Hello,

We hold the toy licence for a children's television series and have our toys made under contract. For next season we need a small police coupe that a child changes by hand into a standing robot. We expect to sell 100,000 a year. It is a cheap, pocket-money toy and has no batteries, so every part and every minute of assembly counts.

As a car it has to fit a pack insert of 150 x 65 x 45 mm. As a robot it may stand up to 150 mm tall. It should weigh no more than 70 g. The car should look like a proper coupe, with a roof light bar and narrow seams. It should start rolling by itself on a 5 degree slope, and stay together when it is lifted by the roof or run into a skirting board.

The robot needs a head, arms and legs that hold a pose, and should stand on the same 5 degree slope. Our accessories have round 3 mm handles, which its fists must hold. The change may take twelve moves at most, none harder than a 15 N pull, with no tool and no loose parts.

It is for ages three and up, to EN 71-1 and ASTM F963, with a small-parts warning. In car form it must take 110 N on the roof. Wheels and body panels must take a 90 N pull. A limb may come off when pulled hard, as long as the child can put it back.

We sometimes move production between factories, so anything bought in should be a catalogue item. The maker will be an ordinary toy factory: moulding, die casting, spraying, pad printing, ultrasonic welding, sewing, electronics and hand assembly, with outside suppliers for stampings, springs, turned and headed parts, rubber and packaging.

Please send us a proposal.

Regards,
Product manager, toys

---

Directions are the car's: x across, y toward the tail, z up from the ground. The robot stands on the tail.

**What the toy has to survive**

1. Three loads set the structure.
   - 110 N on the roof puts about 55 N on each axle.
   - A 90 N pull can come on any wheel or panel.
   - A pose needs little. A leg of about 13 g with its centre 40 mm from the hip asks for 0.013 × 9.81 × 40 = 5 N·mm.
   - So friction can hold the poses, and strength is needed mainly in car form.

**Which part of the car becomes which part of the robot**

2. The tail splits on the centre line into two legs, the cabin becomes the chest, the doors ride on the forearms and the nose folds 150° under onto the back. A fixed nose would save a hinge. The robot would then be about 144 mm tall, still within the limit, but its head would stay buried between hood and grille. With the nose folded, the head is the top: 134 mm from heel to crown.

3. The waist pulls out 13 mm, and this one move unlocks the car. It withdraws the legs from the keel's prongs, frees the door tabs and clears the cabin's rear edge. Fixed hips would give a 121 mm robot, but each of those three places would need its own catch and its own move.

4. The shoulders pull out 11 mm each. Shut, the forearm's inner face is 11.5 mm from the centre. The chest is up to 18.3 mm wide each side and its mirrors reach 22.3 mm. Pulled out, the forearm is at 22.5 mm and can pass.

**Keeping a split car straight**

5. The torso's back half carries a keel that ends in two prongs. Each prong lies 5.7 mm deep in a pocket outside a shin plate, so the tail can neither sag nor open. A flat tab from one shin is gripped in a slot of the other.

6. The front wheels sit 11.6 mm ahead of the nose hinge, so their load turns the nose upward. Two horns on the torso stop it about 6.5 mm ahead of the hinge: 55 × 11.6 / 6.5 = 98 N, or 49 N a side. Each horn stands beside a screw that ties the torso halves.

7. The cabin rests on the hood in front and on a shelf of each shin behind. Lifting by the roof loads its link with about 0.057 × 9.81 × 14.5 = 8 N·mm, which hinge friction has to hold.

**Wheels without through axles**

8. A rear axle from side to side would tie the legs together. At the front, the stowed head lies where the axle would run. So each wheel has its own headed steel pin, 2 mm thick and 12 mm long, pressed into a boss. The knurl is 5 mm long, so a 90 N pull asks for 90 / (π × 1.97 × 5) = 2.9 MPa around it. The wheel turns on a 2.2 mm bore with 0.4 mm end play.

**Joints that hold a pose**

9. Hinges turn on coiled spring pins, 2.2 mm free in 2.0 mm holes. A solid moulded pin would be cheaper, but its grip would change with every few hundredths of mould wear. The coil takes up that scatter. At an estimated 6 MPa and a friction of 0.3, a 2.8 mm eye gives 6 × π × 2 × 2.8 × 0.3 × 1 = 32 N·mm. A lower leg on the knee needs about 3.

10. Hips and shoulders are 5 mm balls in slotted sockets. The two jaws are moulded 0.1 mm too close each and act as their own spring, so no loose spring is needed. I estimate 14 N per jaw at the hip: 2 × 14 × 0.3 × 2.5 = 21 N·mm against the 5 needed. An arm should pop off at about 15 N and a leg at about 23 N, and both snap back on.

11. The shoulder bars run side by side in two lanes. On one line each would have to end at the centre, and an 11 mm pull would draw it clean out of a torso that is 11 mm wide each side. In its own lane each bar keeps 7.7 mm of guide when it is out.

12. Moulded leaves click the slides in at both ends. The waist leaf is 11.1 mm long and 1.25 mm thick and bends 0.85 mm: 3 × 2400 × 0.85 × 1.25 / (2 × 11.1²) = 31 MPa. PC/ABS yields near 54 MPa; how many clicks the root lasts has to be tested. The leaf presses with about 5.4 N and its shut flank is 65° steep, so at a friction of 0.2 the pull is 5.4 × (2.14 + 0.2) / (1 - 2.14 × 0.2) = 22 N.

**Feet made from a rear wing**

13. Each wing half folds 90° to become a toe, about 24 mm ahead of the heel. With the mass centre about 65 mm up and near the middle, the robot tips at about atan(12/65) = 10°. The wing's pin is 14 mm long, so it is held on both sides of the lug.

14. The fist bore tapers from about 3.06 to 2.89 mm. A handle of exactly 3 mm should enter and then wedge about 2.7 mm deep; its tolerance decides the fit.

**How it is made at 100,000 a year**

15. There are 32 mouldings from 26 different shapes. At this volume the moulds pay back, and moulding gives relief, leaves and sockets for nothing extra.
    - Shells, limbs and the torso's front half are ABS: tough, glossy and easy to spray. The torso's back half and the grille carry the roof load to the front wheels and are PC/ABS, which is stronger. General walls are 1.4 mm, with 0.6° to 1° of draft on most drawn faces.
    - Pelvis and shoulder bars are acetal, because they slide and carry the balls. They part through the balls.
    - Upper arm, thigh and shoulder bar each serve both sides. Nose shells, doors, rear quarters, hoops, wings and forearms come in mirrored pairs.
    - Wheels part 2.2 mm from the inner face, so the tread needs no slide.
    - Wheel pins are cold headed from C10C steel and nickel plated.

16. Bought parts are nine 2 x 8 and two 2 x 14 coiled pins to ISO 8751, and seventeen 2 x 6 tapping screws. There are no cables, boards or hoses.

**Order of assembly**

- Build each leg: glue the hoop on the shin, lay in the thigh, screw on the rear quarter, pin the knee, pin the wing, press on the wheel.
- Snap both legs on the pelvis.
- Lay the shoulder bars and then the pelvis in the torso's back half. Close it with the front half and five screws.
- Pin the head, then the grille. Push on each nose shell from its side and screw it down.
- Pin the link to its bracket and screw the bracket into the cabin. With the waist pulled out, lower the cabin and pin the link to the torso.
- Build the arms with their doors and snap them on. Press on the front wheels last.

For service, limbs snap off by hand and most screws can be reached from below or inside. Wheels and hoops do not come off again, nor do the nose shells, whose side screws lie behind the wheels.

**Check against the brief**

- Car size: met, 131 x 55 x 39 mm in 150 x 65 x 45.
- Robot height: met, 134 mm of 150.
- Mass: met, 62.9 g of 70.
- Coupe with a roof light bar: met. Seams: met, designed at 0.25 to 0.6 mm between body panels and 0.3 mm on the centre line.
- Rolling on 5°: to be tested. Pin friction of 0.3 × 1 / 9.8 = 3% suggests it starts near 2°.
- Standing on 5°: to be tested; about 10° expected.
- Holding a pose, and lifting by the roof: to be tested. The estimated friction is about four times the need when new; the sprung jaws relax, so measure again after warm storage.
- Knocks on the nose: to be tested.
- 3 mm handles: fit not shown. The bore of 3.06 to 2.89 mm leaves only 0.06 mm at its mouth, so we need your handle's tolerance to set it; the grip is to be tested.
- Twelve moves, no tool, no loose parts: met, with nine moves (waist, nose, head, two shoulders, two toes, cabin, legs apart), or eleven if both cabin hinges and both legs are counted.
- 15 N pull: missed on paper, with 22 N at the waist. The leaf's flank must come down from 65° to about 45°, which gives 8 N, and the pull then be tested.
- 110 N on the roof: to be tested. I estimate about 37 MPa in keel and nose arms, which would leave ABS little margin. If they crack under a child's foot they leave sharp edges, so the torso's back half and the grille are PC/ABS, which yields near 54 MPa (54 / 37 = 1.5). The horns, on the ABS front half, have yet to be worked out. PC/ABS costs more and can crack round pressed-in pins, so the waist's pull and the front wheels' 90 N pull must be measured on that plastic.
- 90 N pull on wheels and panels: to be tested. The glued hoops deserve attention: their glue area and strength must be worked out first.
- Limbs go back on: to be tested. The 0.1 mm nip is no larger than a mould's scatter, so the socket cores start steel-safe and are fitted at the first shots.
- Catalogue parts: met for the 28 coiled pins and screws, missed for the four wheel pins, which are headed to drawing. May these stay special, with the drawing handed on whenever production moves, or should we work out a catalogue headed pin, which would need its own rolling and 90 N pull tests? The model still has the special pins, not catalogue ones.
- EN 71-1 and ASTM F963: to be tested. The small-parts warning isn't drawn yet and must go on the pack.
- Price: not costed. With 64 pieces to assemble by hand, a pocket-money price stays open: parts and minutes must be costed against your target price, which we ask you for.

design.py (build123d, millimetres) builds the pieces and their assembly, and ends with product, the parts list, where each made piece names the folder of its shop programs. Its other words: bodies: what moves as one, the first standing still; joins: how the copies of a body hold; joints: a tree, each at 0 in the pose drawn; holds_by: the pair that keeps a setting, or hand, or load; flexible: thin and springy; stops: copies that meet at the end of a range; followers: pushed along until they touch; rolls: how it runs on the floor; order: each copy with the way it comes from, and how far; show: about six seconds of the product at work; along: threaded on before the wire is fixed; limbs: a latch, tab or flap that bends as part of its piece; yearly: how many are made in a year; spec: the ratings, loads, sizes and flows of such a product; aside: pushed off its place meanwhile; tools: tool points with their payload. Part 1 of 3:

FILE: design.py
"""Police coupe that changes into a robot by hand.

x runs across the car and its left side is +x; the nose points to -y. The robot stands on the tail, with the cabin as its chest.
Body panels and torso are built about the car's origin, limbs about their joints.
"""

import math
from functools import cache

from build123d import *


# ---- All mouldings
WALL = 1.4
DRAFT, CORE_DRAFT = 1.0, 0.6
GAP = 0.25  # between panels
SPLIT = 0.15  # half of the centre seam
PLAY = 0.15  # beside a knuckle
LEAD_IN = 0.3  # on pegs, spigots and ribs

# ---- Pins and screws
PIN_D, PIN_ACCESS, PIN_LEAD, PIN_STOP = 2.0, 3.6, 0.4, 1.3  # a hinge pin's hole, the well for its driver, the lead-in, and the hole beyond its shoulder
HINGE_PIN_L, HINGE_PIN_FREE, HINGE_PIN_WALL, HINGE_PIN_TAPER = 8.0, 2.2, 0.25, 0.7  # a coiled spring pin, which springs down to its holes and brakes the hinge
ANKLE_PIN_L, ANKLE_PIN_PLAY = 14.0, 0.1  # the ankle's coiled pin runs on through the wing's lug, and turns freely in a cheek of the quarter
WHEEL_PIN = (12.0, 4.4, 0.8)  # length, head diameter, head height
PIN_KNURL, PIN_GRIP = 5.0, 1.97  # length of the wheel pin's knurl, and its hole; the knurl is rolled up to 2.2 and drawn plain
SCREW_D, SCREW_L, SCREW_PILOT, SCREW_FREE, SCREW_SEAT, BOSS_D = 2.0, 6.0, 1.6, 2.2, 4.2, 4.4

# ---- Wheels
WHEEL_D, WHEEL_W = 19.6, 5.0
AXLE_Z = WHEEL_D / 2
FRONT_AXLE, REAR_AXLE = -44.6, 53.0
WHEEL_X = 22.4  # inner face
ARCH_R, HUB_FLOOR, END_PLAY, AXLE_BOSS = 11.2, 3.9, 0.2, 5.0
WHEEL_PIN_X = WHEEL_X + HUB_FLOOR + END_PLAY
WHEEL_PIN_TIP = WHEEL_PIN_X - WHEEL_PIN[0]
WHEEL_PARTING = 2.2
WHEEL_SECTION = [(1.1, 0), (2.5, 0), (2.6, WHEEL_PARTING), (8.1, WHEEL_PARTING), (8.2, 0), (9.7, 0, 0.5), (WHEEL_D / 2, WHEEL_PARTING), (9.7, WHEEL_W, 0.8), (8.0, WHEEL_W), (7.8, 4.8), (7.6, WHEEL_W),
                 (7.1, WHEEL_W), (6.5, 3.6), (4.4, 3.6), (4.2, WHEEL_W, 0.3), (2.9, WHEEL_W), (2.7, HUB_FLOOR), (1.1, HUB_FLOOR)]  # radius, height
SPOKES, SPOKE_W, SPOKE_PITCH, SPOKE_R, SPOKE_Z = 6, 0.9, 1.4, (3.9, 7.3), (3.4, 4.7)
TREADS, TREAD_W, TREAD_DEEP, TREAD_LONG = 18, 0.6, 0.35, 2.4

# ---- The robot's joints, as (y, z) unless said otherwise
LIMB_Z = 12.5
SHOULDER, HIP = (14.0, -32.0, LIMB_Z), (7.5, 2.5, LIMB_Z)  # x, y, z of the left balls
UPPER_ARM, THIGH = (20.0, 3.9, 3.6), (21.0, 4.6, 4.0)  # length, radius round the ball, half depth of the shank
ELBOW, KNEE, ANKLE = (SHOULDER[1] + UPPER_ARM[0], LIMB_Z), (HIP[1] + THIGH[0], LIMB_Z), (56.0, 26.0)
NECK, NOSE_PIVOT = (-41.5, 15.5), (-33.0, 4.7)
LINK_FOOT, LINK_L, LINK_ANGLE, LINK_LOWEST = (-7.0, 21.3), 17.7, 35.0, 9.0
CABIN_PIVOT = (LINK_FOOT[0] + LINK_L * math.cos(math.radians(LINK_ANGLE)), LINK_FOOT[1] + LINK_L * math.sin(math.radians(LINK_ANGLE)))
SHOULDER_PULL, WAIST_PULL = 11.0, 13.0
BALL_D, BALL_NECK, NECK_ROOT, SOCKET_MOUTH = 5.0, 3.0, 0.6, 4.6
JAW_L, JAW_GAP = 7.0, 2.4  # the two springy walls of a socket; they let the ball go at 15 to 25 N, before its neck is overloaded, and snap on again
JAW_NIP = 0.1  # each jaw is moulded so much too close, and brakes the ball by its own spring
LIMB_X, KNUCKLE_X, KNUCKLE_ROOM = (-2.3, 3.5), (-0.5, 2.8), 2.3  # from the ball's centre; how far the knuckle runs back beyond its round end
LIMB_WALL = 1.8  # round the coring of the shank
EYE_R, KNUCKLE_HALF, FORK_HALF = 2.3, 1.4, 4.4  # neck, link, cabin and nose hinges
NECK_SLOT = BALL_NECK / 2 + 0.15  # half width of a socket's slot
ELBOW_PIN_X, KNEE_PIN_X, ANKLE_PIN_X, NOSE_PIN_X = 11.5, 4.65, 0.95, 13.25  # the ends that they are driven by

# ---- Cabin. Side profiles (y, z) on the centre line and 19 out, with the rounding of each corner
CABIN_FOOT = 23.3
CABIN_MID = [(-24.3, CABIN_FOOT), (-24.2, 25.1), (-15, 30.2), (-5.8, 34.7), (1, 36.4), (11.5, 36.9), (15.9, 25.6), (16.0, CABIN_FOOT)]
CABIN_EDGE = [(-20.3, CABIN_FOOT), (-20.2, 24.9), (-10.8, 29.6), (-1.3, 33.7), (5, 35.3), (10.8, 35.7), (15.9, 25.6), (16.0, CABIN_FOOT)]
CABIN = [(-19, CABIN_EDGE), (0, CABIN_MID), (19, CABIN_EDGE)]
CABIN_BLEND = [0, 0.4, 4.5, 2.5, 3, 0.5, 0.5, 0]
CABIN_FLANKS = [(-29, [(17.1, 22), (17.05, 25.6), (11.9, 38)]), (18, [(18.4, 22), (18.35, 25.6), (13.2, 38)])]  # y, half section
CABIN_WALL, PILLAR_R = 1.6, 0.8
CABIN_SEAT_Z = 30.0  # the edge of the rear wall lies here on a shelf of each knee cap
CABIN_OPENING = [(15.6, 20), (15.4, 25.5), (13.2, CABIN_SEAT_Z), (2.6, CABIN_SEAT_Z), (2.2, 31.8)]  # in the rear wall
BRACKET_SCREW, BRACKET_EAR_Z, BRACKET_PILOT = (7.9, 1.7), (30.4, 32.8), (3.4, 0.6)  # the link's fork is screwed under the light bar, on two spigots
BRACKET_EAR = [(2.4, 5.0), (2.4, 2.4), (5.2, -1.2, 2), (10.8, -1.2, 2.6), (10.8, 4.6, 2.6), (FORK_HALF, 5.0)]  # plan
BRACKET_BRIDGE = (2.4, 5.0, 33.2, 34.5)  # y from and to, z from and to
SCREEN = [(0, -22.7), (7.5, -21.9), (14.9, -19.6), (12.2, -4.3), (6, -5.8), (0, -6.3)]  # plan
GLASS_DEEP = 0.4
SIDE_GLASS = [(13.4, 26.5), (8.6, 32.9), (2.6, 32.9), (-2.4, 31.3), (-7.6, 29.0), (-14.0, 26.5)]
GLASS_FRAME = [-1.0, -1.4, -1.3, -1.1, -1.0, -0.5]
VISOR = [(0, -5.5), (6, -5.0), (12.0, -3.5), (11.9, 1.5), (0, 1.5)]
LIGHT_BAR = [(3.7, -3.5), (13.0, -0.4, 1.2), (13.0, 7.6, 1.2), (3.7, 3.9)]
LIGHT_Z, LIGHT_JOINT, LIGHT_EDGE = (34.2, 39.1), 3.7, 0.9
MIRROR = [(14.0, [(-15.0, 25.5), (-12.2, 29.3), (-8.0, 29.9), (-7.7, 25.5)]), (18.0, [(-14.6, 25.7), (-12.0, 29.2), (-8.1, 29.8), (-7.8, 25.7)]),
          (21.6, [(-11.4, 26.9), (-10.6, 29.4), (-7.6, 29.9), (-7.3, 26.9)]), (22.3, [(-10.2, 27.1), (-9.8, 29.0), (-7.9, 29.3), (-7.7, 27.1)])]  # x, section
TONGUE = [(0, -44.1), (8.8, -40.4), (12.3, -25.5), (13.2, -22.2), (13.2, -19), (0, -19)]  # plan
TONGUE_TOP = [(-46, 22.9, 21.7), (-37, 24.3, 22.9), (-28, 25.1, 24.5), (-19, 25.4, 25.0)]  # y, height at the centre, height 18 out
TONGUE_T, TONGUE_EDGE = 1.9, 0.45
COWL_STRIP = [(0, -30.7), (2.2, -30.7), (3.2, -27.8), (11.6, -26.4), (11.8, -24.9), (6, -25.9), (0, -26.2)]
TONGUE_FACET = [(5.0, -43.5), (11, -43.5), (11, -35), (6.2, -35)]

# ---- Nose shell: hood half, front fender and lip
HOOD_EDGE, HOOD_T = 17.55, 1.3
HOOD_TOP = [(-58, 20.3, 18.7), (-45.5, 21.5, 20.6), (-33, 22.5, 22.3), (-20.5, 23.6, 23.8)]
HOOD_RAISED = [(-58, 20.45, 18.8), (-45.5, 21.8, 21.0), (-33, 23.3, 23.0), (-20.5, 24.3, 24.4)]
HOOD_FRONT, NOSE_SWEEP, NOSE_DROP = -55.2, 4.0, 0.85  # at the centre; how far the nose curves back and down at the hood's edge
HOOD_REAR = [(HOOD_EDGE, -21.4), (13.5, -22.7)]
HOOD_PANEL = [(-1, -57), (7.6, -57), (11.1, -35), (18.5, -30), (18.5, -20), (-1, -20)]
HOOD_LOUVRE = [(12, -26.2), (17.2, -25.0), (17.2, -23.4), (12, -24.5)]
HOOD_BADGE = [(-1, -46.0), (3.6, -45.9), (4.7, -41), (-1, -41)]
RELIEF = 0.35
# The nose parts on the centre line down to the shield: each shell carries its half of the band over the grille. Section (y, z) on the centre line
BAND_FOOT, BAND_REAR = 15.2, -56.8
BAND = [(HOOD_FRONT + 0.2, 20.95), (-58.7, 20.3), (-60.2, 17.7), (-59.8, BAND_FOOT + 0.4), (-58.4, BAND_FOOT + 0.05), (BAND_REAR, BAND_FOOT), (BAND_REAR + 0.1, 18.2), (HOOD_FRONT + 0.2, 19.1)]
HOOD_SCREW, HOOD_REST = (15.3, -39.5), (11.3, 13.1, -52.2, -50.8)  # the rest stands on the grille's arm
HOOD_RIB = [(-38, 17.4), (-24, 22.0), (-24, 22.7), (-38, 21.0)]  # stiffens the hood's tip
TONGUE_SEAT, TONGUE_SEAT_Z = [(SPLIT, -45.6), (6, -43.2), (6, -40.2), (SPLIT, -42.6)], 19.8  # carries the cabin's front
FENDER_SEAM, LAMP_TOP, LAMP_LOW, FENDER_PARTING, FENDER_FOOT = -44.5, 14.2, 11.7, 11.9, 6.4
FENDER_HUB, FENDER_IN = (FENDER_SEAM, 14.1), [(17.55, 3), (17.95, 28)]  # what its sections fan about; its inner face (x, z)
FENDER = [(1, 7.5, (22.8, 12.5), (26.4, 7.4)), (23, 8.1, (22.8, 12.8), (26.5, 7.5)), (45, 9.7, (22.8, 13.9), (26.5, 8.2)),
          (67.5, 12.4, (22.8, 16.2), (26.3, 9.8)), (90, 15.9, (22.9, 19.8), (25.8, 12.3))]  # angle, radius of the inner edge, (x, radius) of crest and arch
FENDER_PLAN = [(17.2, -51.4), (17.2, -60.5), (22.9, -64.3, 0.8), (25.9, -57.0), (26.0, -51.4)]
FENDER_ROOM = [(19.2, -45.7), (19.2, -59.8), (22.3, -61.9), (24.4, -56.6), (25.2, -45.7)]
LAMP = [(17.2, -59.5), (17.2, -60.7), (22.9, -64.6, 0.6), (26.1, -57.2), (24.8, -57.2)]
LAMP_GROOVE = (0.4, 0.2)  # width and depth, above and below the lamp
FENDER_SKIRT = [(-66, 8.6), (-63.2, FENDER_FOOT + 0.05, 2), (-60.5, FENDER_FOOT + 0.05, 1), (-59.6, 7.2, 0.5), (-56.9, 7.3, 1), (-55.4, 8.6), (-55.4, 2), (-66, 2)]  # lower edge of its outer wall
FENDER_SKID = [(17.2, -60.1), (20.3, -62.1, 0.5), (21.0, -60.9), (19.4, -59.7), (19.4, -52), (17.2, -52)]  # where the fender comes down on the lip
LIP = [(SPLIT, -60.9, 0.6), (10.8, -60.2), (11.3, -59.6), (19.0, -59.6), (19.0, -53.4), (17.9, -53.1), (9, -56.15), (SPLIT, -57.2)]
LIP_Z, LIP_FALL, LIP_EDGE = (4.7, 6.1), 0.15, 0.4  # its top falls toward the front edge
# The wheel well's wall ties fender, band, hood and lip together, bears on the axle boss and is screwed to the grille
WELL_WALL = [(-54.2, LIP_Z[0]), (-47.4, LIP_Z[0] + 0.1, 1), (-47.25, 12.4, 2.4), (-44.85, 12.5), (-44.75, 20.1), (-52, 19.3), (-54.1, 18.2)]
WELL_WALL_X, FENDER_SCREW, FENDER_SEAT = (17.4, 19.7), (-50.2, AXLE_Z), 19.2

# ---- Grille, which carries the nose shells and the front wheels. Section (y, z) on the centre line
GRILLE_FACE, GRILLE_FOOT, GRILLE_TOP, GRILLE_HALF = -58.4, 6.3, BAND_FOOT - 0.15, 17.3
GRILLE = [(GRILLE_FACE, GRILLE_TOP), (GRILLE_FACE, GRILLE_FOOT), (-56.9, GRILLE_FOOT), (-56.8, AXLE_Z), (-56.9, GRILLE_TOP)]
GRILLE_BARS = [(13.7, 14.5), (12.0, 14.5), (10.3, 14.5), (8.2, 15.5)]  # height, half length
GRILLE_CHEEK = [(11.4, GRILLE_TOP), (13.5, 12.8), (11.9, 9.6), (14.4, 9.6), (14.4, GRILLE_FOOT), (GRILLE_HALF, GRILLE_FOOT), (GRILLE_HALF, GRILLE_TOP)]  # the frame that the bars end in
CHEEK_RISE, GRILLE_VENTS, GRILLE_VENT = 0.9, (14.9, 16.0), [(0.3, 13.6), (0.8, 13.6), (-0.4, 10.2), (-0.9, 10.2)]
BAR_SECTION = [(0.3, -0.55), (-0.6, -0.4), (-0.6, 0.35), (0.3, 0.55)]
SHIELD = [(2.0, 16.6), (4.1, 15.0), (4.1, 11.8), (2.0, 7.7)]
SHIELD_FACE = [(-61.0, 17), (-59.5, 7)]
SHIELD_FIELD, SHIELD_PLINTH = 0.6, (0.5, 0.9)  # the plinth's margin, and how far it lies behind the face
LIP_HOOK = [(-59.2, 3.3, 0.4), (-55.4, 3.3, 0.8), (-55.3, AXLE_Z), (-57.4, 12), (-57.4, GRILLE_FOOT), (-56.65, GRILLE_FOOT), (-56.65, 4.6), (-59.2, 4.55)]  # carries the lips' inner ends
LIP_HOOK_X = 3.5

ARM_X = (11.15, 13.25)
EAR_Z = (AXLE_Z - WALL / 2, AXLE_Z + WALL / 2)
ARM = [(-55.6, 6.4), (-55.6, 14.4), (-48.5, 14.4, 2), (-42.2, EAR_Z[1], 1), (-37.3, EAR_Z[1], 0.5), (-37.2, NOSE_PIVOT[1] + EYE_R, 0.4), (NOSE_PIVOT[0] + EYE_R, NOSE_PIVOT[1] + EYE_R, EYE_R),
       (NOSE_PIVOT[0] + EYE_R, NOSE_PIVOT[1] - EYE_R, EYE_R), (-42, NOSE_PIVOT[1] - EYE_R, 3), (-50, 6.4, 3)]
ARM_WEB = [(0, -57.4), (12, -55.8), (12, -46), (11.3, -46), (11.3, -48, 1.5)]  # plan; ties the arms together behind the grille, so that they cannot spread off their pins
FENDER_BOSS_X = 17.45  # where the wheel well's wall is drawn against the arm's boss

# ---- Door with the rear part of the front fender. y, section (x, z) from the ledge round to the sill
DOOR_REAR, DOOR_STEP = 16.0, -20.0
DOOR_SKIN = [(DOOR_STEP, [(17, 24.75), (22.2, 24.5), (23.9, 15.6), (22.2, 10.3), (21.0, 10.1)]), (17, [(17, 25.4), (21.2, 25.2), (23.7, 17.6), (21.4, 10.5), (20.3, 10.3)])]
DOOR = [(-45.5, [(17, 21.6), (22.8, 26.9), (26.4, 21.7), (26.4, 12), (26.0, 7.2)]), (-38.5, [(17, 21.8), (22.6, 25.6), (26.0, 19.4), (25.9, 11.5), (25.5, 7.0)]),
        (-32, [(17, 22.7), (22.3, 24.2), (24.7, 16.7), (24.3, 10.4), (24.3, 6.5)]), (-25.5, [(17, 23.4), (22.0, 23.9), (23.7, 15.6), (22.4, 10.1), (23.0, 6.1)]),
        (-19, [(17, 23.9), (21.8, 24.2), (23.5, 15.6), (21.8, 10.1), (22.9, 5.9)]), (18, [(17, 24.6), (20.8, 24.8), (23.3, 17.6), (21.0, 10.3), (22.4, 4.6)])]
DOOR_BLEND = [0, 0.6, 2.5, 0.4, 0.3, 0]
DOOR_PLAN = [(17.8, FENDER_SEAM + 0.35), (22.8, FENDER_SEAM + GAP), (28, FENDER_SEAM + 0.35), (28, DOOR_REAR - 0.1), (21.2, DOOR_REAR), (18.7, DOOR_REAR - 0.05), (17.8, DOOR_STEP)]
DOOR_ROOM = [(-47, [(16, 20.9), (24.4, 20.6), (24.9, 18), (25.0, 12), (24.6, 3)]), (-38.5, [(16, 21.0), (23.4, 20.8), (24.4, 18.4), (24.4, 11.5), (23.8, 3)]),
             (-32, [(16, 21.5), (21.7, 21.3), (23.1, 16.5), (22.8, 10.4), (22.8, 3)]), (-25.5, [(16, 22.2), (20.9, 22.0), (22.1, 15.6), (20.9, 10.1), (21.9, 3)]),
             (-19, [(16, 23.0), (20.9, 22.8), (22.2, 15.7), (20.5, 10.1), (22.1, 3)]), (18, [(16, 24.0), (20.1, 23.8), (22.1, 17.6), (19.8, 10.3), (21.3, 3)])]
DOOR_PARTING = 24.0
DOOR_HANDLE = (8.4, 12.3, 22.8, 24.1, 0.6)
OUTER_VENT, INNER_VENT, VENT_DEEP = [(-39.0, 22.9, 0.3), (-42.9, 23.1, 0.3), (-43.2, 25.3, 0.3), (-39.3, 24.8, 0.3)], [(-36.0, 23.0), (-41.0, 22.9), (-41.2, 24.6), (-36.5, 23.7)], 0.45
DOOR_POCKET = [(-43.0, [(20.6, 19), (20.7, 22.4), (22.5, 23.9), (23.6, 22.3), (23.7, 19)]), (-36.8, [(20.6, 19), (20.7, 22.0), (22.3, 23.0), (23.1, 21.8), (23.2, 19)])]  # cores out the fender
DOOR_TAB = [(19.2, 12.5), (22.6, 12.5), (22.6, DOOR_REAR - 0.03), (21.2, DOOR_REAR), (21.2, 17.6), (19.9, 20.2), (19.2, 20.2)]  # hooks behind the rear quarter, led in by its long ramp
DOOR_TAB_Z = (16.3, 19.0)
TAB_LEAD_IN, TAB_LEAD_Z = [(20.5, 15.9), (22.5, 15.9), (20.5, 19.1)], (15.8, 19.5)  # its counterpart inside the quarter's edge

# ---- Forearm, from the elbow
FOREARM_X, FOREARM_WEB, FOREARM_PARTING = (-2.5, 5.6), (0.0, WALL), WALL
FOREARM = [(-5.6, -5.2, 0.8), (6, -5.2, 4), (17.3, -4.3, 0.8), (17.3, 4.3, 0.8), (-3.6, 4.3, 3), (-5.6, -3, 1)]
FOREARM_POCKET = (5.2, 15.9, -2.9, 2.9, 1)
DOOR_SCREW, PEG_D, PEG_PLAY, PEG_FOOT = 8.3, 2.0, 0.06, 3.2
DOOR_PEGS = [((13.6, 0), FOREARM_WEB[1]), ((-3.3, -2.9), FOREARM_X[1])]  # place and seat: one at each end of the forearm clocks the door
ELBOW_PAD = (4.2, 6.2)  # diameter and end of the pad that holds the pin's shoulder
WRIST, FIST = (17, 18.6, -2.4, 2.4, 0.5), [(18.3, -3.9, 0.8), (26.3, -3.9, 1.5), (26.3, 3.9, 1.5), (18.3, 3.9, 0.8)]
FIST_X, FIST_BORE, FINGERS, FINGER_PITCH, FINGER_Y = (-2.2, 5.0), (22.3, 3.0), 4, 1.8, (21, 27)
THUMB = (19, 23.5, 1.9, 3.6, 0.6)

# ---- Rear quarter. y, section (x, z) from the centre seam round to the sill
QUARTER_FRONT, TAIL = DOOR_REAR + 0.3, 63.0
QUARTER = [(15, [(-1, 34.1), (13, 33.0), (17.4, 28.4), (21.1, 25.1), (23.6, 17.7), (21.2, 10.4), (22.3, 5.4)]),
           (27.5, [(-1, 33.3), (13, 32.0), (17.2, 28.4), (21.1, 25.6), (22.9, 18), (21.5, 10.4), (22.6, 5.7)]),
           (40, [(-1, 30.1), (14, 29.4), (17.8, 27.8), (21.2, 24.8), (23.8, 18), (22.8, 10.4), (24.2, 5.7)]),
           (52.5, [(-1, 28.7), (15, 28.2), (18.2, 27.4), (21.2, 24.8), (23.8, 19), (23.0, 10.4), (23.6, 6.0)]),
           (65, [(-1, 26.9), (14, 26.3), (18.5, 25.2), (21.2, 22.8), (22.8, 19), (22.4, 10.4), (22.8, 6.2)])]
QUARTER_BLEND = [0, 1.5, 1.0, 0.6, 2.5, 0.4, 0.3, 0]
FLANK = [(15, [(17.5, 25.3), (22.0, 25.0), (24.5, 18), (23.4, 12.1), (20.8, 10.9)]), (30, [(17.5, 26.9), (22.4, 25.7), (24.6, 17.5), (24.3, 9.3), (20.8, 8.2)]),
         (37, [(17.5, 26.6), (23.5, 24.4), (25.2, 16.5), (24.8, 7.8), (20.8, 7.1)]), (43.6, [(17.5, 26.4), (25.1, 23.3), (26.8, 15.8), (25.3, 6.9), (20.8, 6.6)]),
         (48, [(17.5, 26.7), (24.9, 24.4), (27.5, 19), (25.6, 6.9), (20.8, 6.6)]), (52.5, [(17.5, 27.3), (24.7, 25.2), (27.2, 20.2), (25.6, 6.9), (20.8, 6.6)]),
         (63, [(17.5, 24.9), (25.2, 23.7), (25.6, 22.0), (24.6, 6.9), (20.8, 6.6)])]
FLANK_BLEND = [0, 0.6, 2.0, 0.4, 0]
SCOOP = [(30.4, 27), (22.8, 18.3), (16.7, 11.9), (16.7, 5), (66, 5), (66, 29), (31.5, 29)]  # where the flank stands proud
FLANK_ROOM = [(30.2, 9), (66, 9), (66, 29), (33, 29), (30.2, 24)]
REAR_WELL = [(41.3, 2), (41.7, 21.1, 10.5), (55.5, 21.1), (68, 23.3), (68, 2)]
WELL_X = WHEEL_X - 0.7
TAIL_PLAN = [(SPLIT, QUARTER_FRONT), (30, QUARTER_FRONT + 0.3), (30, 61.4), (19.5, TAIL - 1.2), (14, TAIL - 0.3), (SPLIT, TAIL)]
HEEL, HEEL_X = [(61, 2.8), (66.7, 2.8, 0.8), (66.1, 13.5, 0.8), (61, 15)], 16  # the robot stands on it and on the wing, leaning 3 degrees forward
WINDOW_BAY = [(-1, 14), (16.7, 14), (16.6, 27.3), (13.5, 28.0), (7, 28.7), (SPLIT - 0.05, 29.0, 0.9), (SPLIT - 0.05, 30.2), (-1, 30.2)]  # plan
WINDOW_NOTCH = [(14, 25.4), (18.2, 25.6), (19.4, 30), (14, 30)]
RAIL = [(-1, [(28.5, 32.0), (29.1, 34.2), (31.6, 34.0), (32.8, 31.4)]), (7, [(28.1, 31.6), (28.7, 34.0), (31.2, 33.8), (32.4, 30.9)]),
        (13.6, [(27.4, 30.6), (27.9, 33.1), (30.0, 32.9), (31.2, 30.2)]), (16.9, [(26.9, 28.0), (27.3, 29.2), (28.6, 29.1), (29.4, 27.7)])]
RAIL_STUD = ((10.5, 29.7), 1.5, 32.4)  # place, radius and centre height of its dome
RAIL_GROOVE = [(1.2, 30.3, 34.05), (7, 29.95, 33.9), (13.0, 29.05, 33.1)]  # x, y, z of its middle
RAIL_END = [(-1, 32.9), (SPLIT - 0.05, 32.9), (SPLIT - 0.05, 34.2, 1.0), (3, 34.2), (3, 36), (-1, 36)]  # rounds it at the seam
SILL = [(14, 6.1), (25, 6.2), (33, 7.1, 3), (40.2, 6.0), (43, 6.0), (43, 2), (14, 2)]  # the relief under it, as seen from the side
TAIL_LAMP, TAIL_LAMP_Z = [(13, 61.9), (13, TAIL - 0.35), (20.2, TAIL - 0.6, 0.5), (20.4, 61)], (22.6, 24.4)
RAMP, RAMP_X, RAMP_FOOT = [(31.0, 32.5), (35.7, 31.7), (40.4, 31.3), (45.0, 31.8)], (4.8, 10.7), 28.6  # y, top
DECK_PAD = [(13.5, 39.6), (17.6, 41.2), (17.6, 44.5), (13.5, 44.5)]
RAMP_ARROW = [(6.3, 33.6), (8.7, 33.6), (7.5, 35.6)]
LOUVRES, LOUVRE_Y, LOUVRE_PITCH, LOUVRE_Z, LOUVRE_FALL = 5, 34.4, 1.4, 31.75, 0.37
LOUVRE = [(0.7, -0.4), (4.9, -1.0), (4.9, -0.1), (0.7, 0.5)]
SHIN_SCREWS, SHIN_SEAT = [(35.5, 17.0), (56.6, 16.0)], 12.0
ANKLE_LUG_X, ANKLE_SLOT = (4.95, 11.5), (50.3, 59.7, 20, 34)
ANKLE_CHEEK_D, ANKLE_CHEEK_X = 4.8, (ANKLE_LUG_X[1] + GAP, ANKLE_PIN_X + ANKLE_PIN_L + 1.2)  # carries the outer end of the wing's pin

# ---- Inner shin with its knee cap, which is the car's rear window. x, top (y, z)
CAP = [(SPLIT, [(12.4, 35.8), (20, 35.4), (27.6, 32.1)]), (8.3, [(12.7, 35.5), (20, 34.9), (27.3, 31.6)]), (16.4, [(13.1, 34.8), (20, 33.7), (26.8, 30.3)])]
CAP_SIDE = [(16.3, 15), (16.1, 28.2), (12.2, 36.5)]  # (x, z)
CAP_NOTCH, CAP_NOTCH_X = [(21.6, 37), (21.6, 31), (26.2, 29.5), (29, 29.5), (29, 37)], 4.0
SHIN_PLATE = [(23, 3.4), (27, 6.4), (61.0, 6.4, 1), (61.0, 25.5), (52, 27.0), (40, 28.3), (29.6, 30.9), (26.5, 30.9), (26.5, 17.5), (17, 17.5), (17, 9.0), (23, 9.0)]
# A prong of the torso's keel enters a pocket outside each shin plate: it keeps the car straight and its tail shut
PRONG_Z, PRONG_TIP, CLAW_MOUTH, CLAW_PLAY = (4.5, 8.0), 22.0, 16.3, 0.1
PRONG_ROOM = 0.6  # beyond a prong's tip, for the stub of its gate
CLAW, CLAW_X = [(CLAW_MOUTH, 3.8), (18.3, 2.9), (24.1, 2.9, 1), (24.1, 9.6), (CLAW_MOUTH, 9.6)], 4.7
CLAW_LEAD_IN = [(1.3, CLAW_MOUTH - 0.1), (2.1, CLAW_MOUTH - 0.1), (2.1, CLAW_MOUTH + 1.1)]
CABIN_SEAT, CABIN_SEAT_X = [(9.7, 29.5), (10.6, CABIN_SEAT_Z - 0.05), (15.6, CABIN_SEAT_Z - 0.05), (16.5, 27.3), (9.7, 28.8)], 12.5  # the shelf under the cabin's rear wall
SHIN_T, CHEEK_D, CUP_D, KNEE_STOP = 1.8, 5.8, 7.2, 2.4
LEG_TAB, LEG_TAB_L, LEG_SLOT_L, LEG_NIP = (46, 8.6, 4.0, 2.0), 1.9, 12.0, 0.1  # y, z, width and height of the tab between the legs; the slot's thin lower wall springs and grips it

# ---- Roof hoop
HOOP = [(SPLIT, 12.2, 0.7), (13.2, 12.0), (16.5, 13.4), (16.5, 24.6), (13.0, 24.6, 0.6), (12.3, 15.9, 0.4), (SPLIT, 16.2, 0.7)]
HOOP_T, HOOP_LIP, HOOP_EDGE, HOOP_KEY = 1.2, 0.9, 0.35, (14.3, 15.6, 5.5)  # its key: y from, y to, length

# ---- Wing half, the robot's toe. x, section (y, z)
WING = [(SPLIT, [(46.1, 29.5), (46.5, 34.2), (50.5, 34.6), (54.6, 35.5), (53.2, 28.9)]), (7, [(45.7, 29.4), (46.1, 34.1), (50.2, 34.4), (54.2, 35.3), (52.9, 28.7)]),
        (13.7, [(45.2, 29.1), (45.5, 33.8), (49.4, 34.0), (53.4, 34.9), (52.3, 28.5)])]
WING_OUTER = [(13, [(45.7, 29.2), (45.9, 33.1), (49.5, 33.85), (53.4, 34.9), (52.1, 28.6)]), (18.6, [(45.3, 28.2), (45.5, 32.9), (49.3, 33.5), (52.9, 34.5), (51.9, 28.0)])]
WING_BLEND, WING_EDGE = [0, 1.2, 2.0, 0.9, 0], 0.5
WING_ROOM = [(1.5, 47.5), (17.0, 46.8), (17.0, 50.6), (12.7, 51.0), (12.7, 49.6), (3.7, 49.6), (3.7, 51.6), (1.5, 51.7)]
END_PLATE = [(42.6, 28.7, 0.5), (44.3, 33.9, 0.7), (49, 34.1, 12), (54.0, 35.3, 0.7), (53.2, 30.0, 0.8), (45.2, 29.7, 1.5), (44.4, 28.7, 0.5)]
END_PLATE_X, WING_LAMP = (17.9, 20.2), [(14.2, 44.9, 0.4), (18.5, 44.7), (18.5, 46.3), (14.2, 46.3)]
ANKLE_LUG = [(50.9, 30), (ANKLE[0] - EYE_R, ANKLE[1] - EYE_R, 3), (ANKLE[0] + EYE_R, ANKLE[1] - EYE_R, EYE_R), (ANKLE[0] + EYE_R, ANKLE[1] + 2, EYE_R), (53.1, 30)]

TORSO = [(11, -36.9, 1), (11, -21.5, 1), (6.8, -18.5, 1), (6.8, -4.6, 1)]
TORSO_T, BAR_T, SLIDE_PLAY = 5.3, 2.8, 0.1  # half thicknesses, and the play on each side
BUMP_H, BUMP_TOP, LEAF_SLOT = 0.95, 0.3, 0.9  # each slide clicks in at both ends on the bump of a leaf in the torso
LEAF_FILLET, WAIST_RELIEF, BAR_RELIEF = 0.9, 1.1, 2.0  # a leaf thickens beyond its root, and its slots run on so far to round ends
BAR_RAMPS, WAIST_RAMPS = (45, 45), (65, 45)  # the flank that holds the slide shut, and the one that holds it out
TORSO_SCREWS, SPIGOT = [(7.8, -25.0), (-7.8, -25.0)], (3.6, 0.8)
WAIST_POST, FRAME_HALF, FRAME_FRONT = (0, -11.0), 4.5, -28.3
FRONT_SCREW, FRONT_EAR_Z, FRONT_BOSS_TOP = (8.7, -39.4), (6.0, 8.0), 13.4  # two screws ahead of the shoulders tie the halves where the front wheels' load comes in
TORSO_SEATS = [(WAIST_POST, LIMB_Z - BAR_T - SLIDE_PLAY - WALL), *((at, LIMB_Z - SPIGOT[1] - WALL) for at in TORSO_SCREWS)]
BAR_W, BAR_TAIL, BAR_CRANK, BAR_LUG = 2.7, -7.7, (7.9, 9.7), (-7.5, -5.5, 1.4, 0.9)  # x as in the left bar; the lug's ends, width and height
LANE_RIB = (1.0, 0.9)  # width and height of the ribs on floor and roof that give each bar a lane of its own; the cranks pass between them
LANE = LANE_RIB[0] / 2 + SLIDE_PLAY + BAR_W / 2  # the middle of a lane, from the shoulder line
BUMP_REACH = BUMP_TOP / 2 + BUMP_H - SLIDE_PLAY + 0.05  # from its crest to the end of a slide that is pulled out
WAIST_BUMP, BAR_BUMP = FRAME_FRONT + WAIST_PULL - BUMP_REACH, BAR_TAIL + SHOULDER_PULL - BUMP_REACH
LEAF_EDGE = FRAME_HALF + SLIDE_PLAY - LEAF_SLOT  # the slots lie within the pelvis's channel
WAIST_LEAF, BAR_LEAF = (LEAF_EDGE, 11.1, 1.25), (LEAF_SLOT / 2, LEAF_EDGE, 13.0, 1.55)  # half width, or inner and outer edge; length from root to bump; thickness
KEEL = [(-14.3, PRONG_Z[1]), (-14.1, 5.2), (-8, 3.3), (10.5, 3.3), (15.6, PRONG_Z[0]), (PRONG_TIP - 0.9, PRONG_Z[0]), (PRONG_TIP, PRONG_Z[0] + 0.7), (PRONG_TIP, PRONG_Z[1] - 0.7),
        (PRONG_TIP - 0.9, PRONG_Z[1])]  # the car's backbone
KEEL_PLAN, KEEL_ROOM = [(4.8, -14.5), (4.8, 8), (4.4, PRONG_TIP + 0.1)], (-1.2, 1.2, -7.4, 11, 1)
KEEL_SPINE = (3.4, 12.5, 15.5)  # half width, and where its top falls to the prongs; the pelvis slides on it
KEEL_FORK = [(SPLIT + SHIN_T + CLAW_PLAY, CLAW_MOUTH - GAP, 0.3), (SPLIT + SHIN_T + CLAW_PLAY, PRONG_TIP - 1.5), (3.1, PRONG_TIP + 0.2)]  # the slot between the prongs
NOSE_HORN = (9, 12.8, -41.3, -37.6, 0.5)  # stops the nose, and carries the load of the front wheels
FRONT_GUSSET = [(-39.2, LIMB_Z), (-36.2, LIMB_Z), (-36.2, 17.2), (-36.9, 17.2), (-39.2, FRONT_BOSS_TOP - 0.1)]
NOSE_LUG_X = (4.4, 11.0)
NOSE_STOP = [(-30.3, 5.9), (-27.6, 4.35), (-27.6, 7.4), (-30.3, 7.4)]
LINK_TOWER = (-11.3, -4.7)
BELT, CROTCH, BUCKLE = (6.5, -7.0, -5.4, 4.6), [(2.9, -5.8), (2.9, 3), (1.6, 5)], [(2.2, -4.8), (2.2, -1.5), (0, 1)]  # from the hips' axis; the back is flat, and lies on the keel
HELMET, HEAD_Z = [(3.6, -2.7, 0.5), (5.2, -5, 0.5), (5.2, -10.8, 0.8), (3.2, -12.8, 0.8)], (-4.2, 3.4)  # from the neck pin, as seen from the front
FACE = [([(0, -8.4), (4.6, -9.6), (4.6, -10.6), (2.9, -12.2), (0, -12.2)], 1.4), ([(0, -6.5), (3.0, -7.3), (3.4, -8.8), (0, -7.9)], 0.5),
        ([(0, -3.1), (1.7, -3.4), (2.4, -6.4), (0, -5.9)], 1.0), ([(0, -9.0), (1.0, -10), (0.8, -12.5), (0, -12.5)], 1.9)]  # brow, visor, mask and badge, with their heights
CHEEK_GUARD, EAR = [(2.5, -3.3), (3.3, -3.3), (4.7, -5.3), (4.7, -9.0), (3.8, -8.7)], (4.6, 6.2, -13.2, -6, 0.5)

XY, YZ = Plane.XY, Plane.YZ
XZ = Plane((0, 0, 0), (1, 0, 0), (0, -1, 0))  # its offsets run toward the nose


# ---- Outlines and bodies that the pieces are built from
def both(half):
    """A half outline (x, ...) with its mirror image."""
    return [*half, *((-p[0], *p[1:]) for p in reversed(half) if p[0])]


def rect(u0, u1, v0, v1, r=0):
    return [(u0, v0, r), (u1, v0, r), (u1, v1, r), (u0, v1, r)]


def inset(points, by):
    """The outline with each side moved inward; by is one distance or one for each side. Corner radii follow."""
    n = len(points)
    by = by if isinstance(by, (list, tuple)) else [by] * n
    ps = [Vector(*p[:2]) for p in points]
    turn = math.copysign(1, sum(a.cross(b).Z for a, b in zip(ps, ps[1:] + ps[:1])))
    normals = [Vector(0, 0, turn).cross(b - a).normalized() for a, b in zip(ps, ps[1:] + ps[:1])]
    out = []
    for k, p in enumerate(ps):
        a, b, det = normals[k - 1], normals[k], normals[k - 1].cross(normals[k]).Z
        q = p + (b * by[k] if abs(det) < 1e-6 else Vector(by[k - 1] * b.Y - by[k] * a.Y, by[k] * a.X - by[k - 1] * b.X) / det)
        r = points[k][2] if len(points[k]) > 2 else 0
        out.append((q.X, q.Y, max(r - by[k] * math.copysign(1, det * turn), 0.05) if r else 0))
    return out


def outline(corners, radii=None, blends=None):
    """A closed wire whose corners are rounded by radii, or blended over a length each way."""
    edges, ends, n = [], [], len(corners)
    for k, p in enumerate(corners):
        a, b = corners[k - 1] - p, corners[(k + 1) % n] - p
        u, v, half = a.normalized(), b.normalized(), math.radians(a.get_angle(b)) / 2
        if radii and radii[k]:
            back = radii[k] / math.tan(half)
            crown = p + (u + v).normalized() * (radii[k] / math.sin(half) - radii[k])
            ends.append((p + u * back, p + v * back, Edge.make_three_point_arc(p + u * back, crown, p + v * back)))
        elif blends and blends[k]:
            start, end = p + u * min(blends[k], 0.48 * a.length), p + v * min(blends[k], 0.48 * b.length)
            ends.append((start, end, Edge.make_bezier(start, p, end)))
        else:
            ends.append((p, p, None))
    for (_, end, corner), (start, _, _) in zip(ends, ends[1:] + ends[:1]):
        edges += [corner] * (corner is not None) + ([Edge.make_line(end, start)] if (start - end).length > 1e-5 else [])
    return Wire(edges)


def flat(plane, points, at=0):
    """The outline (u, v, radius) as a wire on that plane."""
    return outline([plane.from_local_coords((*p[:2], at)) for p in points], [p[2] if len(p) > 2 else 0 for p in points])


def prism(plane, points, start, end, draft=DRAFT):
    """The outline drawn from start to end along the plane's normal, narrowing by the draft."""
    if not draft:
        return Solid.extrude(Face(flat(plane, points, start)), plane.z_dir * (end - start))
    return Solid.make_loft([flat(plane, points, start), flat(plane, inset(points, abs(end - start) * math.tan(math.radians(draft))), end)], ruled=True)


def parted(plane, points, low, parting, high, draft=DRAFT):
    """The outline drawn both ways from the mould's parting, with draft."""
    slope = math.tan(math.radians(draft))
    return Solid.make_loft([flat(plane, inset(points, abs(at - parting) * slope), at) for at in (low, parting, high)], ruled=True)


def rod(plane, at, d, start, end, draft=DRAFT):
    """A boss or a core pin of diameter d at start, narrowing to its end."""
    base = Plane(plane.from_local_coords((*at, start)), x_dir=plane.x_dir, z_dir=plane.z_dir * math.copysign(1, end - start))
    long = abs(end - start)
    return Solid.make_cone(d / 2, d / 2 - long * math.tan(math.radians(draft)), long, base) if draft else Solid.make_cylinder(d / 2, long, base)


def skin(axis, rows, blends=None, ruled=False):
    """A loft along "x" or "y" through rows (station, section)."""
    spot = (lambda s, p: Vector(s, p[0], p[1])) if axis == "x" else (lambda s, p: Vector(p[0], s, p[1]))
    return Solid.make_loft([outline([spot(s, p) for p in section], blends=blends) for s, section in rows], ruled=ruled)


def crown(rows, lift=0.0, floor=0.0):
    """All that lies under a crowned panel; rows are (y, height at the centre, height 18 out)."""
    wires = []
    for y, mid, edge in rows:
        a, b = Vector(-18, y, edge + lift), Vector(18, y, edge + lift)
        feet = [b, Vector(18, y, floor), Vector(-18, y, floor), a]
        wires.append(Wire([Edge.make_bezier(a, (0, y, 2 * mid - edge + lift), b), *(Edge.make_line(p, q) for p, q in zip(feet, feet[1:]))]))
    return Solid.make_loft(wires)


def pair(solid):
    return [solid, solid.mirror(YZ)]


def stepped_hole(at, mouth, tip, steps):
    """A hole along x that runs from its mouth toward tip; steps are (depth, diameter)."""
    way, section = math.copysign(1, tip - mouth), [(steps[0][0], 0), *((s, d / 2) for s, d in steps), (steps[-1][0], 0)]
    return Solid.revolve(Face(outline([Vector(mouth + way * s, at[0] + r, at[1]) for s, r in section])), 360, Axis((0, *at), (1, 0, 0)))


def pin_seat(at, mouth, tip, end):
    """A hole along x for a wheel pin: a lead-in, a straight grip for the knurl, a shoulder that sets the wheel's end play, and coring beyond it."""
    deep, cored = abs(tip - mouth), abs(end - mouth)
    lead, shoulder = deep - PIN_KNURL - 0.7, deep - 0.2
    return stepped_hole(at, mouth, tip, [(-0.1, PIN_D + 0.35), (lead - 0.2, PIN_D + 0.2), (lead, PIN_GRIP), (shoulder, PIN_GRIP), (deep, PIN_D - 0.4), (cored, PIN_D - 0.4 - 0.02 * (cored - deep))])


def pin_hole(at, mouth, tip, end=None, d=PIN_D):
    """A hole along x for a hinge pin, with a lead-in. With an end, it runs on so far beyond a shoulder that the pin's tip is driven against."""
    deep, slope = abs(tip - mouth), math.tan(math.radians(CORE_DRAFT))
    beyond = [] if end is None else [(deep, PIN_STOP), (abs(end - mouth), PIN_STOP - 2 * slope * abs(end - tip))]
    return stepped_hole(at, mouth, tip, [(-0.1, d + 2 * PIN_LEAD + 0.2), (PIN_LEAD, d), (deep, d), *beyond])


def fork_hole(at):
    """Through both cheeks of a fork on the centre line; the pin comes from the left."""
    return pin_hole(at, FORK_HALF, FORK_HALF - HINGE_PIN_L, -FORK_HALF - 0.1)


def eye_hole(at):
    return pin_hole(at, KNUCKLE_HALF, -KNUCKLE_HALF - 0.1)


def other_hand(part):
    with BuildPart() as p:
        add(part)
        mirror(about=Plane.YZ, mode=Mode.REPLACE)
    return p.part


# ---- Cabin
@cache
def cabin_roof(depth=0.0):
    """Windscreen, roof and rear wall, crowned across the car; with a depth, the surface so far inside."""
    by = [depth] * 7 + [-3 if depth else 0]
    return skin("x", [(x, inset(profile, by)) for x, profile in CABIN], CABIN_BLEND)


def run_on(a, b, z):
    """Where the line from a through b reaches the height z."""
    return (a[0] + (b[0] - a[0]) * (z - a[1]) / (b[1] - a[1]), z)


def run_out(profile):
    """Windscreen and roof carried on past both ends, so that the pillars can be rounded in one run."""
    front, (y0, z0), (y1, z1) = run_on(profile[2], profile[1], CABIN_FOOT), *profile[4:6]
    return [(front[0], 20), front, *profile[2:5], (17, z1 + (17 - y1) * (z1 - z0) / (y1 - y0)), (17, 20)]


@cache
def cabin_flanks(depth=0.0):
    return skin("y", [(y, inset(both(half), [depth, depth, -1, depth, depth, -3])) for y, half in CABIN_FLANKS], ruled=True)


def flank_x(y, z):
    """How far out the cabin's leaning side lies there."""
    (y0, a), (y1, b) = CABIN_FLANKS
    x0, x1 = (s[1][0] + (s[2][0] - s[1][0]) * (z - s[1][1]) / (s[2][1] - s[1][1]) for s in (a, b))
    return x0 + (x1 - x0) * (y - y0) / (y1 - y0)


def side_glass():
    """The side window, sunk behind a bevelled frame that is widest under the roof, where the mould draws past it."""
    rims = ((SIDE_GLASS, -GLASS_DEEP), (inset(SIDE_GLASS, GLASS_FRAME), 0.05))
    return Solid.make_loft([outline([Vector(flank_x(y, z) + out, y, z) for y, z, *_ in rim], blends=[0.3, 0.3, 2.5, 2.5, 2, 0.3]) for rim, out in rims], ruled=True)


def light_bar():
    """Three lamp blocks in a chevron."""
    low, top = LIGHT_Z
    groove = [(LIGHT_JOINT - 0.4, top + 0.1), (LIGHT_JOINT, top - 0.4), (LIGHT_JOINT + 0.4, top + 0.1)]
    with BuildPart() as p:
        add(prism(XY, both(LIGHT_BAR), low, top, 2))
        fillet(p.faces().sort_by(Axis.Z)[-1].edges(), LIGHT_EDGE)
        add(pair(prism(XZ, groove, -10, 10, 0)), mode=Mode.SUBTRACT)
        add(pair(prism(XY, [(LIGHT_JOINT - 0.5, -3.8), (LIGHT_JOINT + 0.6, -3.8), (LIGHT_JOINT, -3.0)], low + 1.6, top + 1, -2)), mode=Mode.SUBTRACT)
    return p.part


def tongue():
    """The raised middle of the hood, which lies between the two hood halves."""
    with BuildPart() as p:
        add(prism(XY, both(TONGUE), 20, 27, 2) & crown(TONGUE_TOP))
        fillet(p.faces().sort_by(Axis.Z)[-1].edges().sort_by(Axis.Y)[:-1], TONGUE_EDGE)
        add(prism(XY, both(COWL_STRIP), 24.2, 27, 8) & crown(TONGUE_TOP, 0.3))
        add(pair(prism(XY, TONGUE_FACET, 22, 27, -10) & prism(YZ, [(-44, 22.3), (-33, 24.9), (-33, 28), (-44, 28)], 0, 14, 0)), mode=Mode.SUBTRACT)
        add(crown(TONGUE_TOP, -TONGUE_T), mode=Mode.SUBTRACT)
    return p.part


def bracket_post():
    """A screw boss that bridges the hollow of the light bar, with a spigot for the bracket."""
    (x, y), (pilot, deep), seat = BRACKET_SCREW, BRACKET_PILOT, BRACKET_EAR_Z[1]
    with BuildPart() as p:
        add(prism(XY, rect(x - BOSS_D / 2, x + BOSS_D / 2, y - 3.3, y + 3.3, 0.5), LIGHT_Z[1] - WALL + 0.2, seat))
        add(prism(XY, inset(both(LIGHT_BAR), WALL / 2), seat, LIGHT_Z[1], -DRAFT), mode=Mode.INTERSECT)
        add(rod(XY, BRACKET_SCREW, pilot, seat, seat - deep, 0))
        chamfer(p.faces().sort_by(Axis.Z)[0].edges(), LEAD_IN)
    return p.part


@cache
def make_cabin():
    with BuildPart() as p:
        add(skin("x", [(x, run_out(profile)) for x, profile in CABIN], [0, 0, *CABIN_BLEND[2:5], 0, 0]))
        add(cabin_flanks(), mode=Mode.INTERSECT)
        fillet([e for f in p.faces() if f.normal_at().Z > 0.6 for e in f.edges() if e.bounding_box().size.X < 7], PILLAR_R)
        add(skin("x", [(x, [*profile[:2], (profile[1][0] + 0.3, 40), run_on(profile[6], profile[5], 40), *profile[6:]]) for x, profile in CABIN]), mode=Mode.INTERSECT)
        add(tongue())
        add(prism(XY, both(SCREEN), 24.6, 38, -1) - cabin_roof(GLASS_DEEP), mode=Mode.SUBTRACT)
        add(pair(side_glass()), mode=Mode.SUBTRACT)
        add(prism(XY, both(VISOR), 32.9, 38, 3) & cabin_roof().moved(Pos(0, 0, 0.3)))
        add(light_bar())
        add(pair(skin("x", MIRROR, [0.3, 1.0, 0.6, 0.3], ruled=True)))
        add(cabin_roof(CABIN_WALL) & cabin_flanks(CABIN_WALL), mode=Mode.SUBTRACT)
        add(prism(XY, inset(both([q[:2] for q in LIGHT_BAR]), WALL), 30, LIGHT_Z[1] - WALL), mode=Mode.SUBTRACT)
        add(prism(XZ, both(CABIN_OPENING), -18, -10, 0), mode=Mode.SUBTRACT)
        add(pair(bracket_post()))
        add(pair(rod(XY, BRACKET_SCREW, SCREW_PILOT + 0.05, BRACKET_EAR_Z[1] - BRACKET_PILOT[1], LIGHT_Z[1] - 1.2, CORE_DRAFT)), mode=Mode.SUBTRACT)
    return p.part


@cache
def make_cabin_bracket():
    """The fork that hangs the cabin on its link."""
    (y, z), (front, rear, low, top), (pilot, deep), gap = CABIN_PIVOT, BRACKET_BRIDGE, BRACKET_PILOT, KNUCKLE_HALF + PLAY
    cheek = [(front, top), (front, BRACKET_EAR_Z[0]), (y - EYE_R, z - EYE_R, 2), (y + EYE_R, z - EYE_R, EYE_R), (y + EYE_R, top, 1)]
    with BuildPart() as p:
        add(prism(YZ, cheek, -FORK_HALF, FORK_HALF, 0))
        add([prism(XY, rect(-gap, gap, front - 1, y + 3), z - 3, low, 0), prism(XY, rect(-gap, gap, rear, y + 3), low, top + 1, 0)], mode=Mode.SUBTRACT)
        add(pair(prism(XY, BRACKET_EAR, *BRACKET_EAR_Z, 0)))
        add(pair(rod(XY, BRACKET_SCREW, pilot + 0.2, BRACKET_EAR_Z[1], BRACKET_EAR_Z[1] - deep, 0)), mode=Mode.SUBTRACT)
        add([*pair(rod(XY, BRACKET_SCREW, SCREW_FREE, *BRACKET_EAR_Z, 0)), fork_hole(CABIN_PIVOT)], mode=Mode.SUBTRACT)
    return p.part


# ---- Nose
def sweep_at(x):
    return (x / HOOD_EDGE) ** 2

def hood_plan():
    """Round the cabin's tongue, along the fender and across the grille."""
    around, root = inset(both(TONGUE), -GAP), HOOD_EDGE + 0.4
    tip = around[0][1] + SPLIT * (around[1][1] - around[0][1]) / around[1][0]
    corners = [Vector(root, HOOD_FRONT + NOSE_SWEEP * sweep_at(root)), Vector(root, FENDER_SEAM - 0.2), Vector(HOOD_EDGE, FENDER_SEAM - 0.2),
               *(Vector(*q[:2]) for q in (*HOOD_REAR, around[2], around[1])), Vector(SPLIT, tip), Vector(SPLIT, HOOD_FRONT)]
    front = Edge.make_bezier(corners[-1], (root / 2, HOOD_FRONT), corners[0])
    return Face(Wire([front, *(Edge.make_line(a, b) for a, b in zip(corners, corners[1:]))]))


def fender_fan(depth=0.0):
    """The fender's blade over the wheel; with a depth, the surface so far inside."""
    wires = []
    for angle, inner, crest, arch in FENDER:
        way = Vector(0, -math.sin(math.radians(angle)), math.cos(math.radians(angle)))
        section = inset([(17, 3), (17, inner - 0.3), crest, arch, (arch[0] + 0.2, 3)], [0, depth, depth, depth, -1 if depth else 0])
        wires.append(outline([Vector(x, *FENDER_HUB) + way * r for x, r, _ in section], blends=[0, 0, 0.6, 0.4, 0]))
    return Solid.make_loft(wires)


def wheel_room():
    """What the fender leaves free for the grille's boss and for the wheel."""
    arch = [(FRONT_AXLE - ARCH_R - 0.3, 2), (FRONT_AXLE - ARCH_R, AXLE_Z + ARCH_R, ARCH_R - 0.3), (FENDER_SEAM + 2, AXLE_Z + ARCH_R), (FENDER_SEAM + 2, 2)]
    return [prism(YZ, [(-51.6, 2), (-51.4, 19), (-43, 19.8), (-43, 2)], 16, 19.9, 0), prism(YZ, arch, 19.7, 30, 0)]


def fender_room(grow=0.0):
    lamp = prism(XY, rect(15, 30, -70, -40), 2, FENDER_HUB[1] + 0.05, 0)
    return prism(XY, inset(FENDER_ROOM, -grow), 3, 28) & (fender_fan(WALL - grow) + lamp + rod(YZ, FENDER_HUB, 8, 15, 30, 0))


def fender_side():
    """All that lies outside the fender's inner face, which opens upward and toward the front."""
    return skin("y", [(y, [*((x + out, z) for x, z in FENDER_IN), (30, 28), (30, 3)]) for y, out in ((-70, 0.2), (-40, -0.1))], ruled=True)


def lip():
    front, rear, top = LIP[0][1] - 0.5, LIP[-1][1] + 5, LIP_Z[1]
    with BuildPart() as p:
        add(prism(XY, LIP, *LIP_Z) & prism(YZ, [(front, 0), (front, top - LIP_FALL), (rear, top - 0.01), (rear, 0)], -1, 25, 0))
        fillet([e for e in p.faces().sort_by(Axis.Z)[-1].edges() if e.center().Y < LIP[-1][1]], LIP_EDGE)
    return p.part


def lamp_grooves():
    (wide, deep), front = LAMP_GROOVE, rect(16, 30, -70, LAMP[-1][1])
    body = prism(XY, inset(FENDER_PLAN, [-2, deep, deep, 0, 0]), 10, 16, 0)
    return [prism(XY, front, z, z + way * wide, 0) - body for z, way in ((LAMP_LOW, -1), (LAMP_TOP, 1))]


def well_wall():
    return prism(YZ, WELL_WALL, 16, 21, 0) & prism(XY, rect(*WELL_WALL_X, -55, -43), 20.5, 4, CORE_DRAFT)


def fender_screw_hole():
    """With a spot face for the screw's head."""
    return stepped_hole(FENDER_SCREW, FENDER_SEAT, 0, [(-1, SCREW_SEAT), (0, SCREW_SEAT), (0, SCREW_FREE), (FENDER_SEAT - WELL_WALL_X[0], SCREW_FREE)])


def fender():
    with BuildPart() as p:
        add(fender_fan())
        add(parted(XY, FENDER_PLAN, FENDER_FOOT, FENDER_PARTING, FENDER_HUB[1] + 0.1, 2))
        add([*lamp_grooves(), prism(YZ, FENDER_SKIRT, 21.5, 30, 0)], mode=Mode.SUBTRACT)
        add(parted(XY, LAMP, LAMP_LOW, FENDER_PARTING, LAMP_TOP, 2))
        add(prism(XY, FENDER_SKID, FENDER_FOOT + 0.3, LIP_Z[0] + 0.4))
        add(fender_side(), mode=Mode.INTERSECT)
        add(wheel_room(), mode=Mode.SUBTRACT)
        add([lip(), well_wall()])
        add(fender_room(), mode=Mode.SUBTRACT)
        add(fender_screw_hole(), mode=Mode.SUBTRACT)
    return p.part


def nose_rows(section, reach=GRILLE_HALF):
    """The section as it follows the curve of the nose; its upper part drops toward the fenders."""
    return [(x, [(y + NOSE_SWEEP * sweep_at(x), z - NOSE_DROP * sweep_at(x) * (z > 15)) for y, z in section]) for x in (-reach, 0, reach)]


def shield_notch():
    return prism(XZ, inset(both(SHIELD), -SHIELD_PLINTH[0] - GAP), -BAND_REAR - 0.6, 63, -1)


def band():
    """Half of the band over the grille, from the centre seam into the fender."""
    with BuildPart() as p:
        add(skin("x", nose_rows(BAND, HOOD_EDGE + 0.7), [0, 0.4, 0.3, 0.3, 0, 0, 0, 0]))
        add(parted(XY, rect(SPLIT - 0.01, 25, -65, -45), 13, BAND[2][1], 22, CORE_DRAFT), mode=Mode.INTERSECT)
        add(shield_notch(), mode=Mode.SUBTRACT)
    return p.part


@cache
def make_nose_left():
    with BuildPart() as p:
        add(crown(HOOD_TOP))
        add(prism(XY, HOOD_PANEL, 19.5, 26, 8) & crown(HOOD_RAISED))
        add([prism(XY, plan, z, 26, 8) & crown(HOOD_RAISED, RELIEF) for plan, z in ((HOOD_LOUVRE, 23.2), (HOOD_BADGE, 21))])
        add(crown(HOOD_TOP, -HOOD_T, -1), mode=Mode.SUBTRACT)
        add(Solid.extrude(hood_plan(), (0, 0, 30)), mode=Mode.INTERSECT)
        add(fender())
        add(band())
        add(prism(XY, TONGUE_SEAT, TONGUE_SEAT_Z, 23, 0) & crown(TONGUE_TOP, -TONGUE_T - PLAY))
        add(prism(XY, rect(*HOOD_REST), 19.6, ARM[1][1] + 0.05))
        add(prism(YZ, HOOD_RIB, 14, 17, 0) & prism(XY, rect(HOOD_SCREW[0] - 0.55, HOOD_SCREW[0] + 0.55, -39, -23), 23, 17, CORE_DRAFT))
        add(rod(XY, HOOD_SCREW, BOSS_D, 21.0, EAR_Z[1]))
        add(rod(XY, HOOD_SCREW, SCREW_PILOT + 0.05, EAR_Z[1], 20, CORE_DRAFT), mode=Mode.SUBTRACT)
    return p.part


def make_nose_right():
    return other_hand(make_nose_left())


def front_wheel_seat():
    return pin_seat((FRONT_AXLE, AXLE_Z), WHEEL_X - END_PLAY, WHEEL_PIN_TIP, ARM_X[1] - 0.6)


def fender_pilot():
    return rod(YZ, FENDER_SCREW, SCREW_PILOT + 0.05, FENDER_BOSS_X, ARM_X[0] + 1.2, CORE_DRAFT)


def arm_eye():
    return pin_hole(NOSE_PIVOT, ARM_X[1] - 0.05, ARM_X[0] - 0.1)


def grille_arm():
    """Hinge arm with the boss for the wheel pin, and the ear and the boss that the nose shell is screwed to."""
    axle, (x, y), root = (FRONT_AXLE, AXLE_Z), HOOD_SCREW, ARM_X[1] - 0.5
    with BuildPart() as p:
        add(prism(YZ, ARM, 10, 15, 0) & parted(XY, rect(*ARM_X, -58, -28), 1, AXLE_Z, 17, CORE_DRAFT))
        add([rod(YZ, axle, AXLE_BOSS, root, WHEEL_X - END_PLAY, 0), rod(YZ, FENDER_SCREW, BOSS_D, root, FENDER_BOSS_X, 0)])
        add(prism(XY, [(root, -55.4), (GRILLE_HALF - 0.2, -53.6), (GRILLE_HALF - 0.2, FRONT_AXLE), (x + 2.2, FRONT_AXLE), (x + 2.2, y + 1.9, 1.8), (root, y + 1.9)], *EAR_Z, 0))
        add([rod(XY, HOOD_SCREW, SCREW_FREE, *EAR_Z, 0), arm_eye()], mode=Mode.SUBTRACT)
        add([front_wheel_seat(), fender_pilot()], mode=Mode.SUBTRACT)
    return p.part


def grille_front(rise):
    """All that lies behind the grille's face moved so far forward."""
    return skin("x", nose_rows([(GRILLE_FACE - rise, 5), (GRILLE_FACE - rise, 16), (GRILLE_FACE + 0.5, 16), (GRILLE_FACE + 0.5, 5)], HOOD_EDGE))


def grille_cheek():
    with BuildPart() as p:
        add(prism(XZ, inset(GRILLE_CHEEK, [0, 0, 0, 0, 0.1, 0.15, 0.9]), 52, 60) & grille_front(CHEEK_RISE))
        add([prism(XZ, [(x + u, z) for u, z in GRILLE_VENT], 52, 60, -DRAFT) - grille_front(CHEEK_RISE - RELIEF) for x in GRILLE_VENTS], mode=Mode.SUBTRACT)
    return p.part
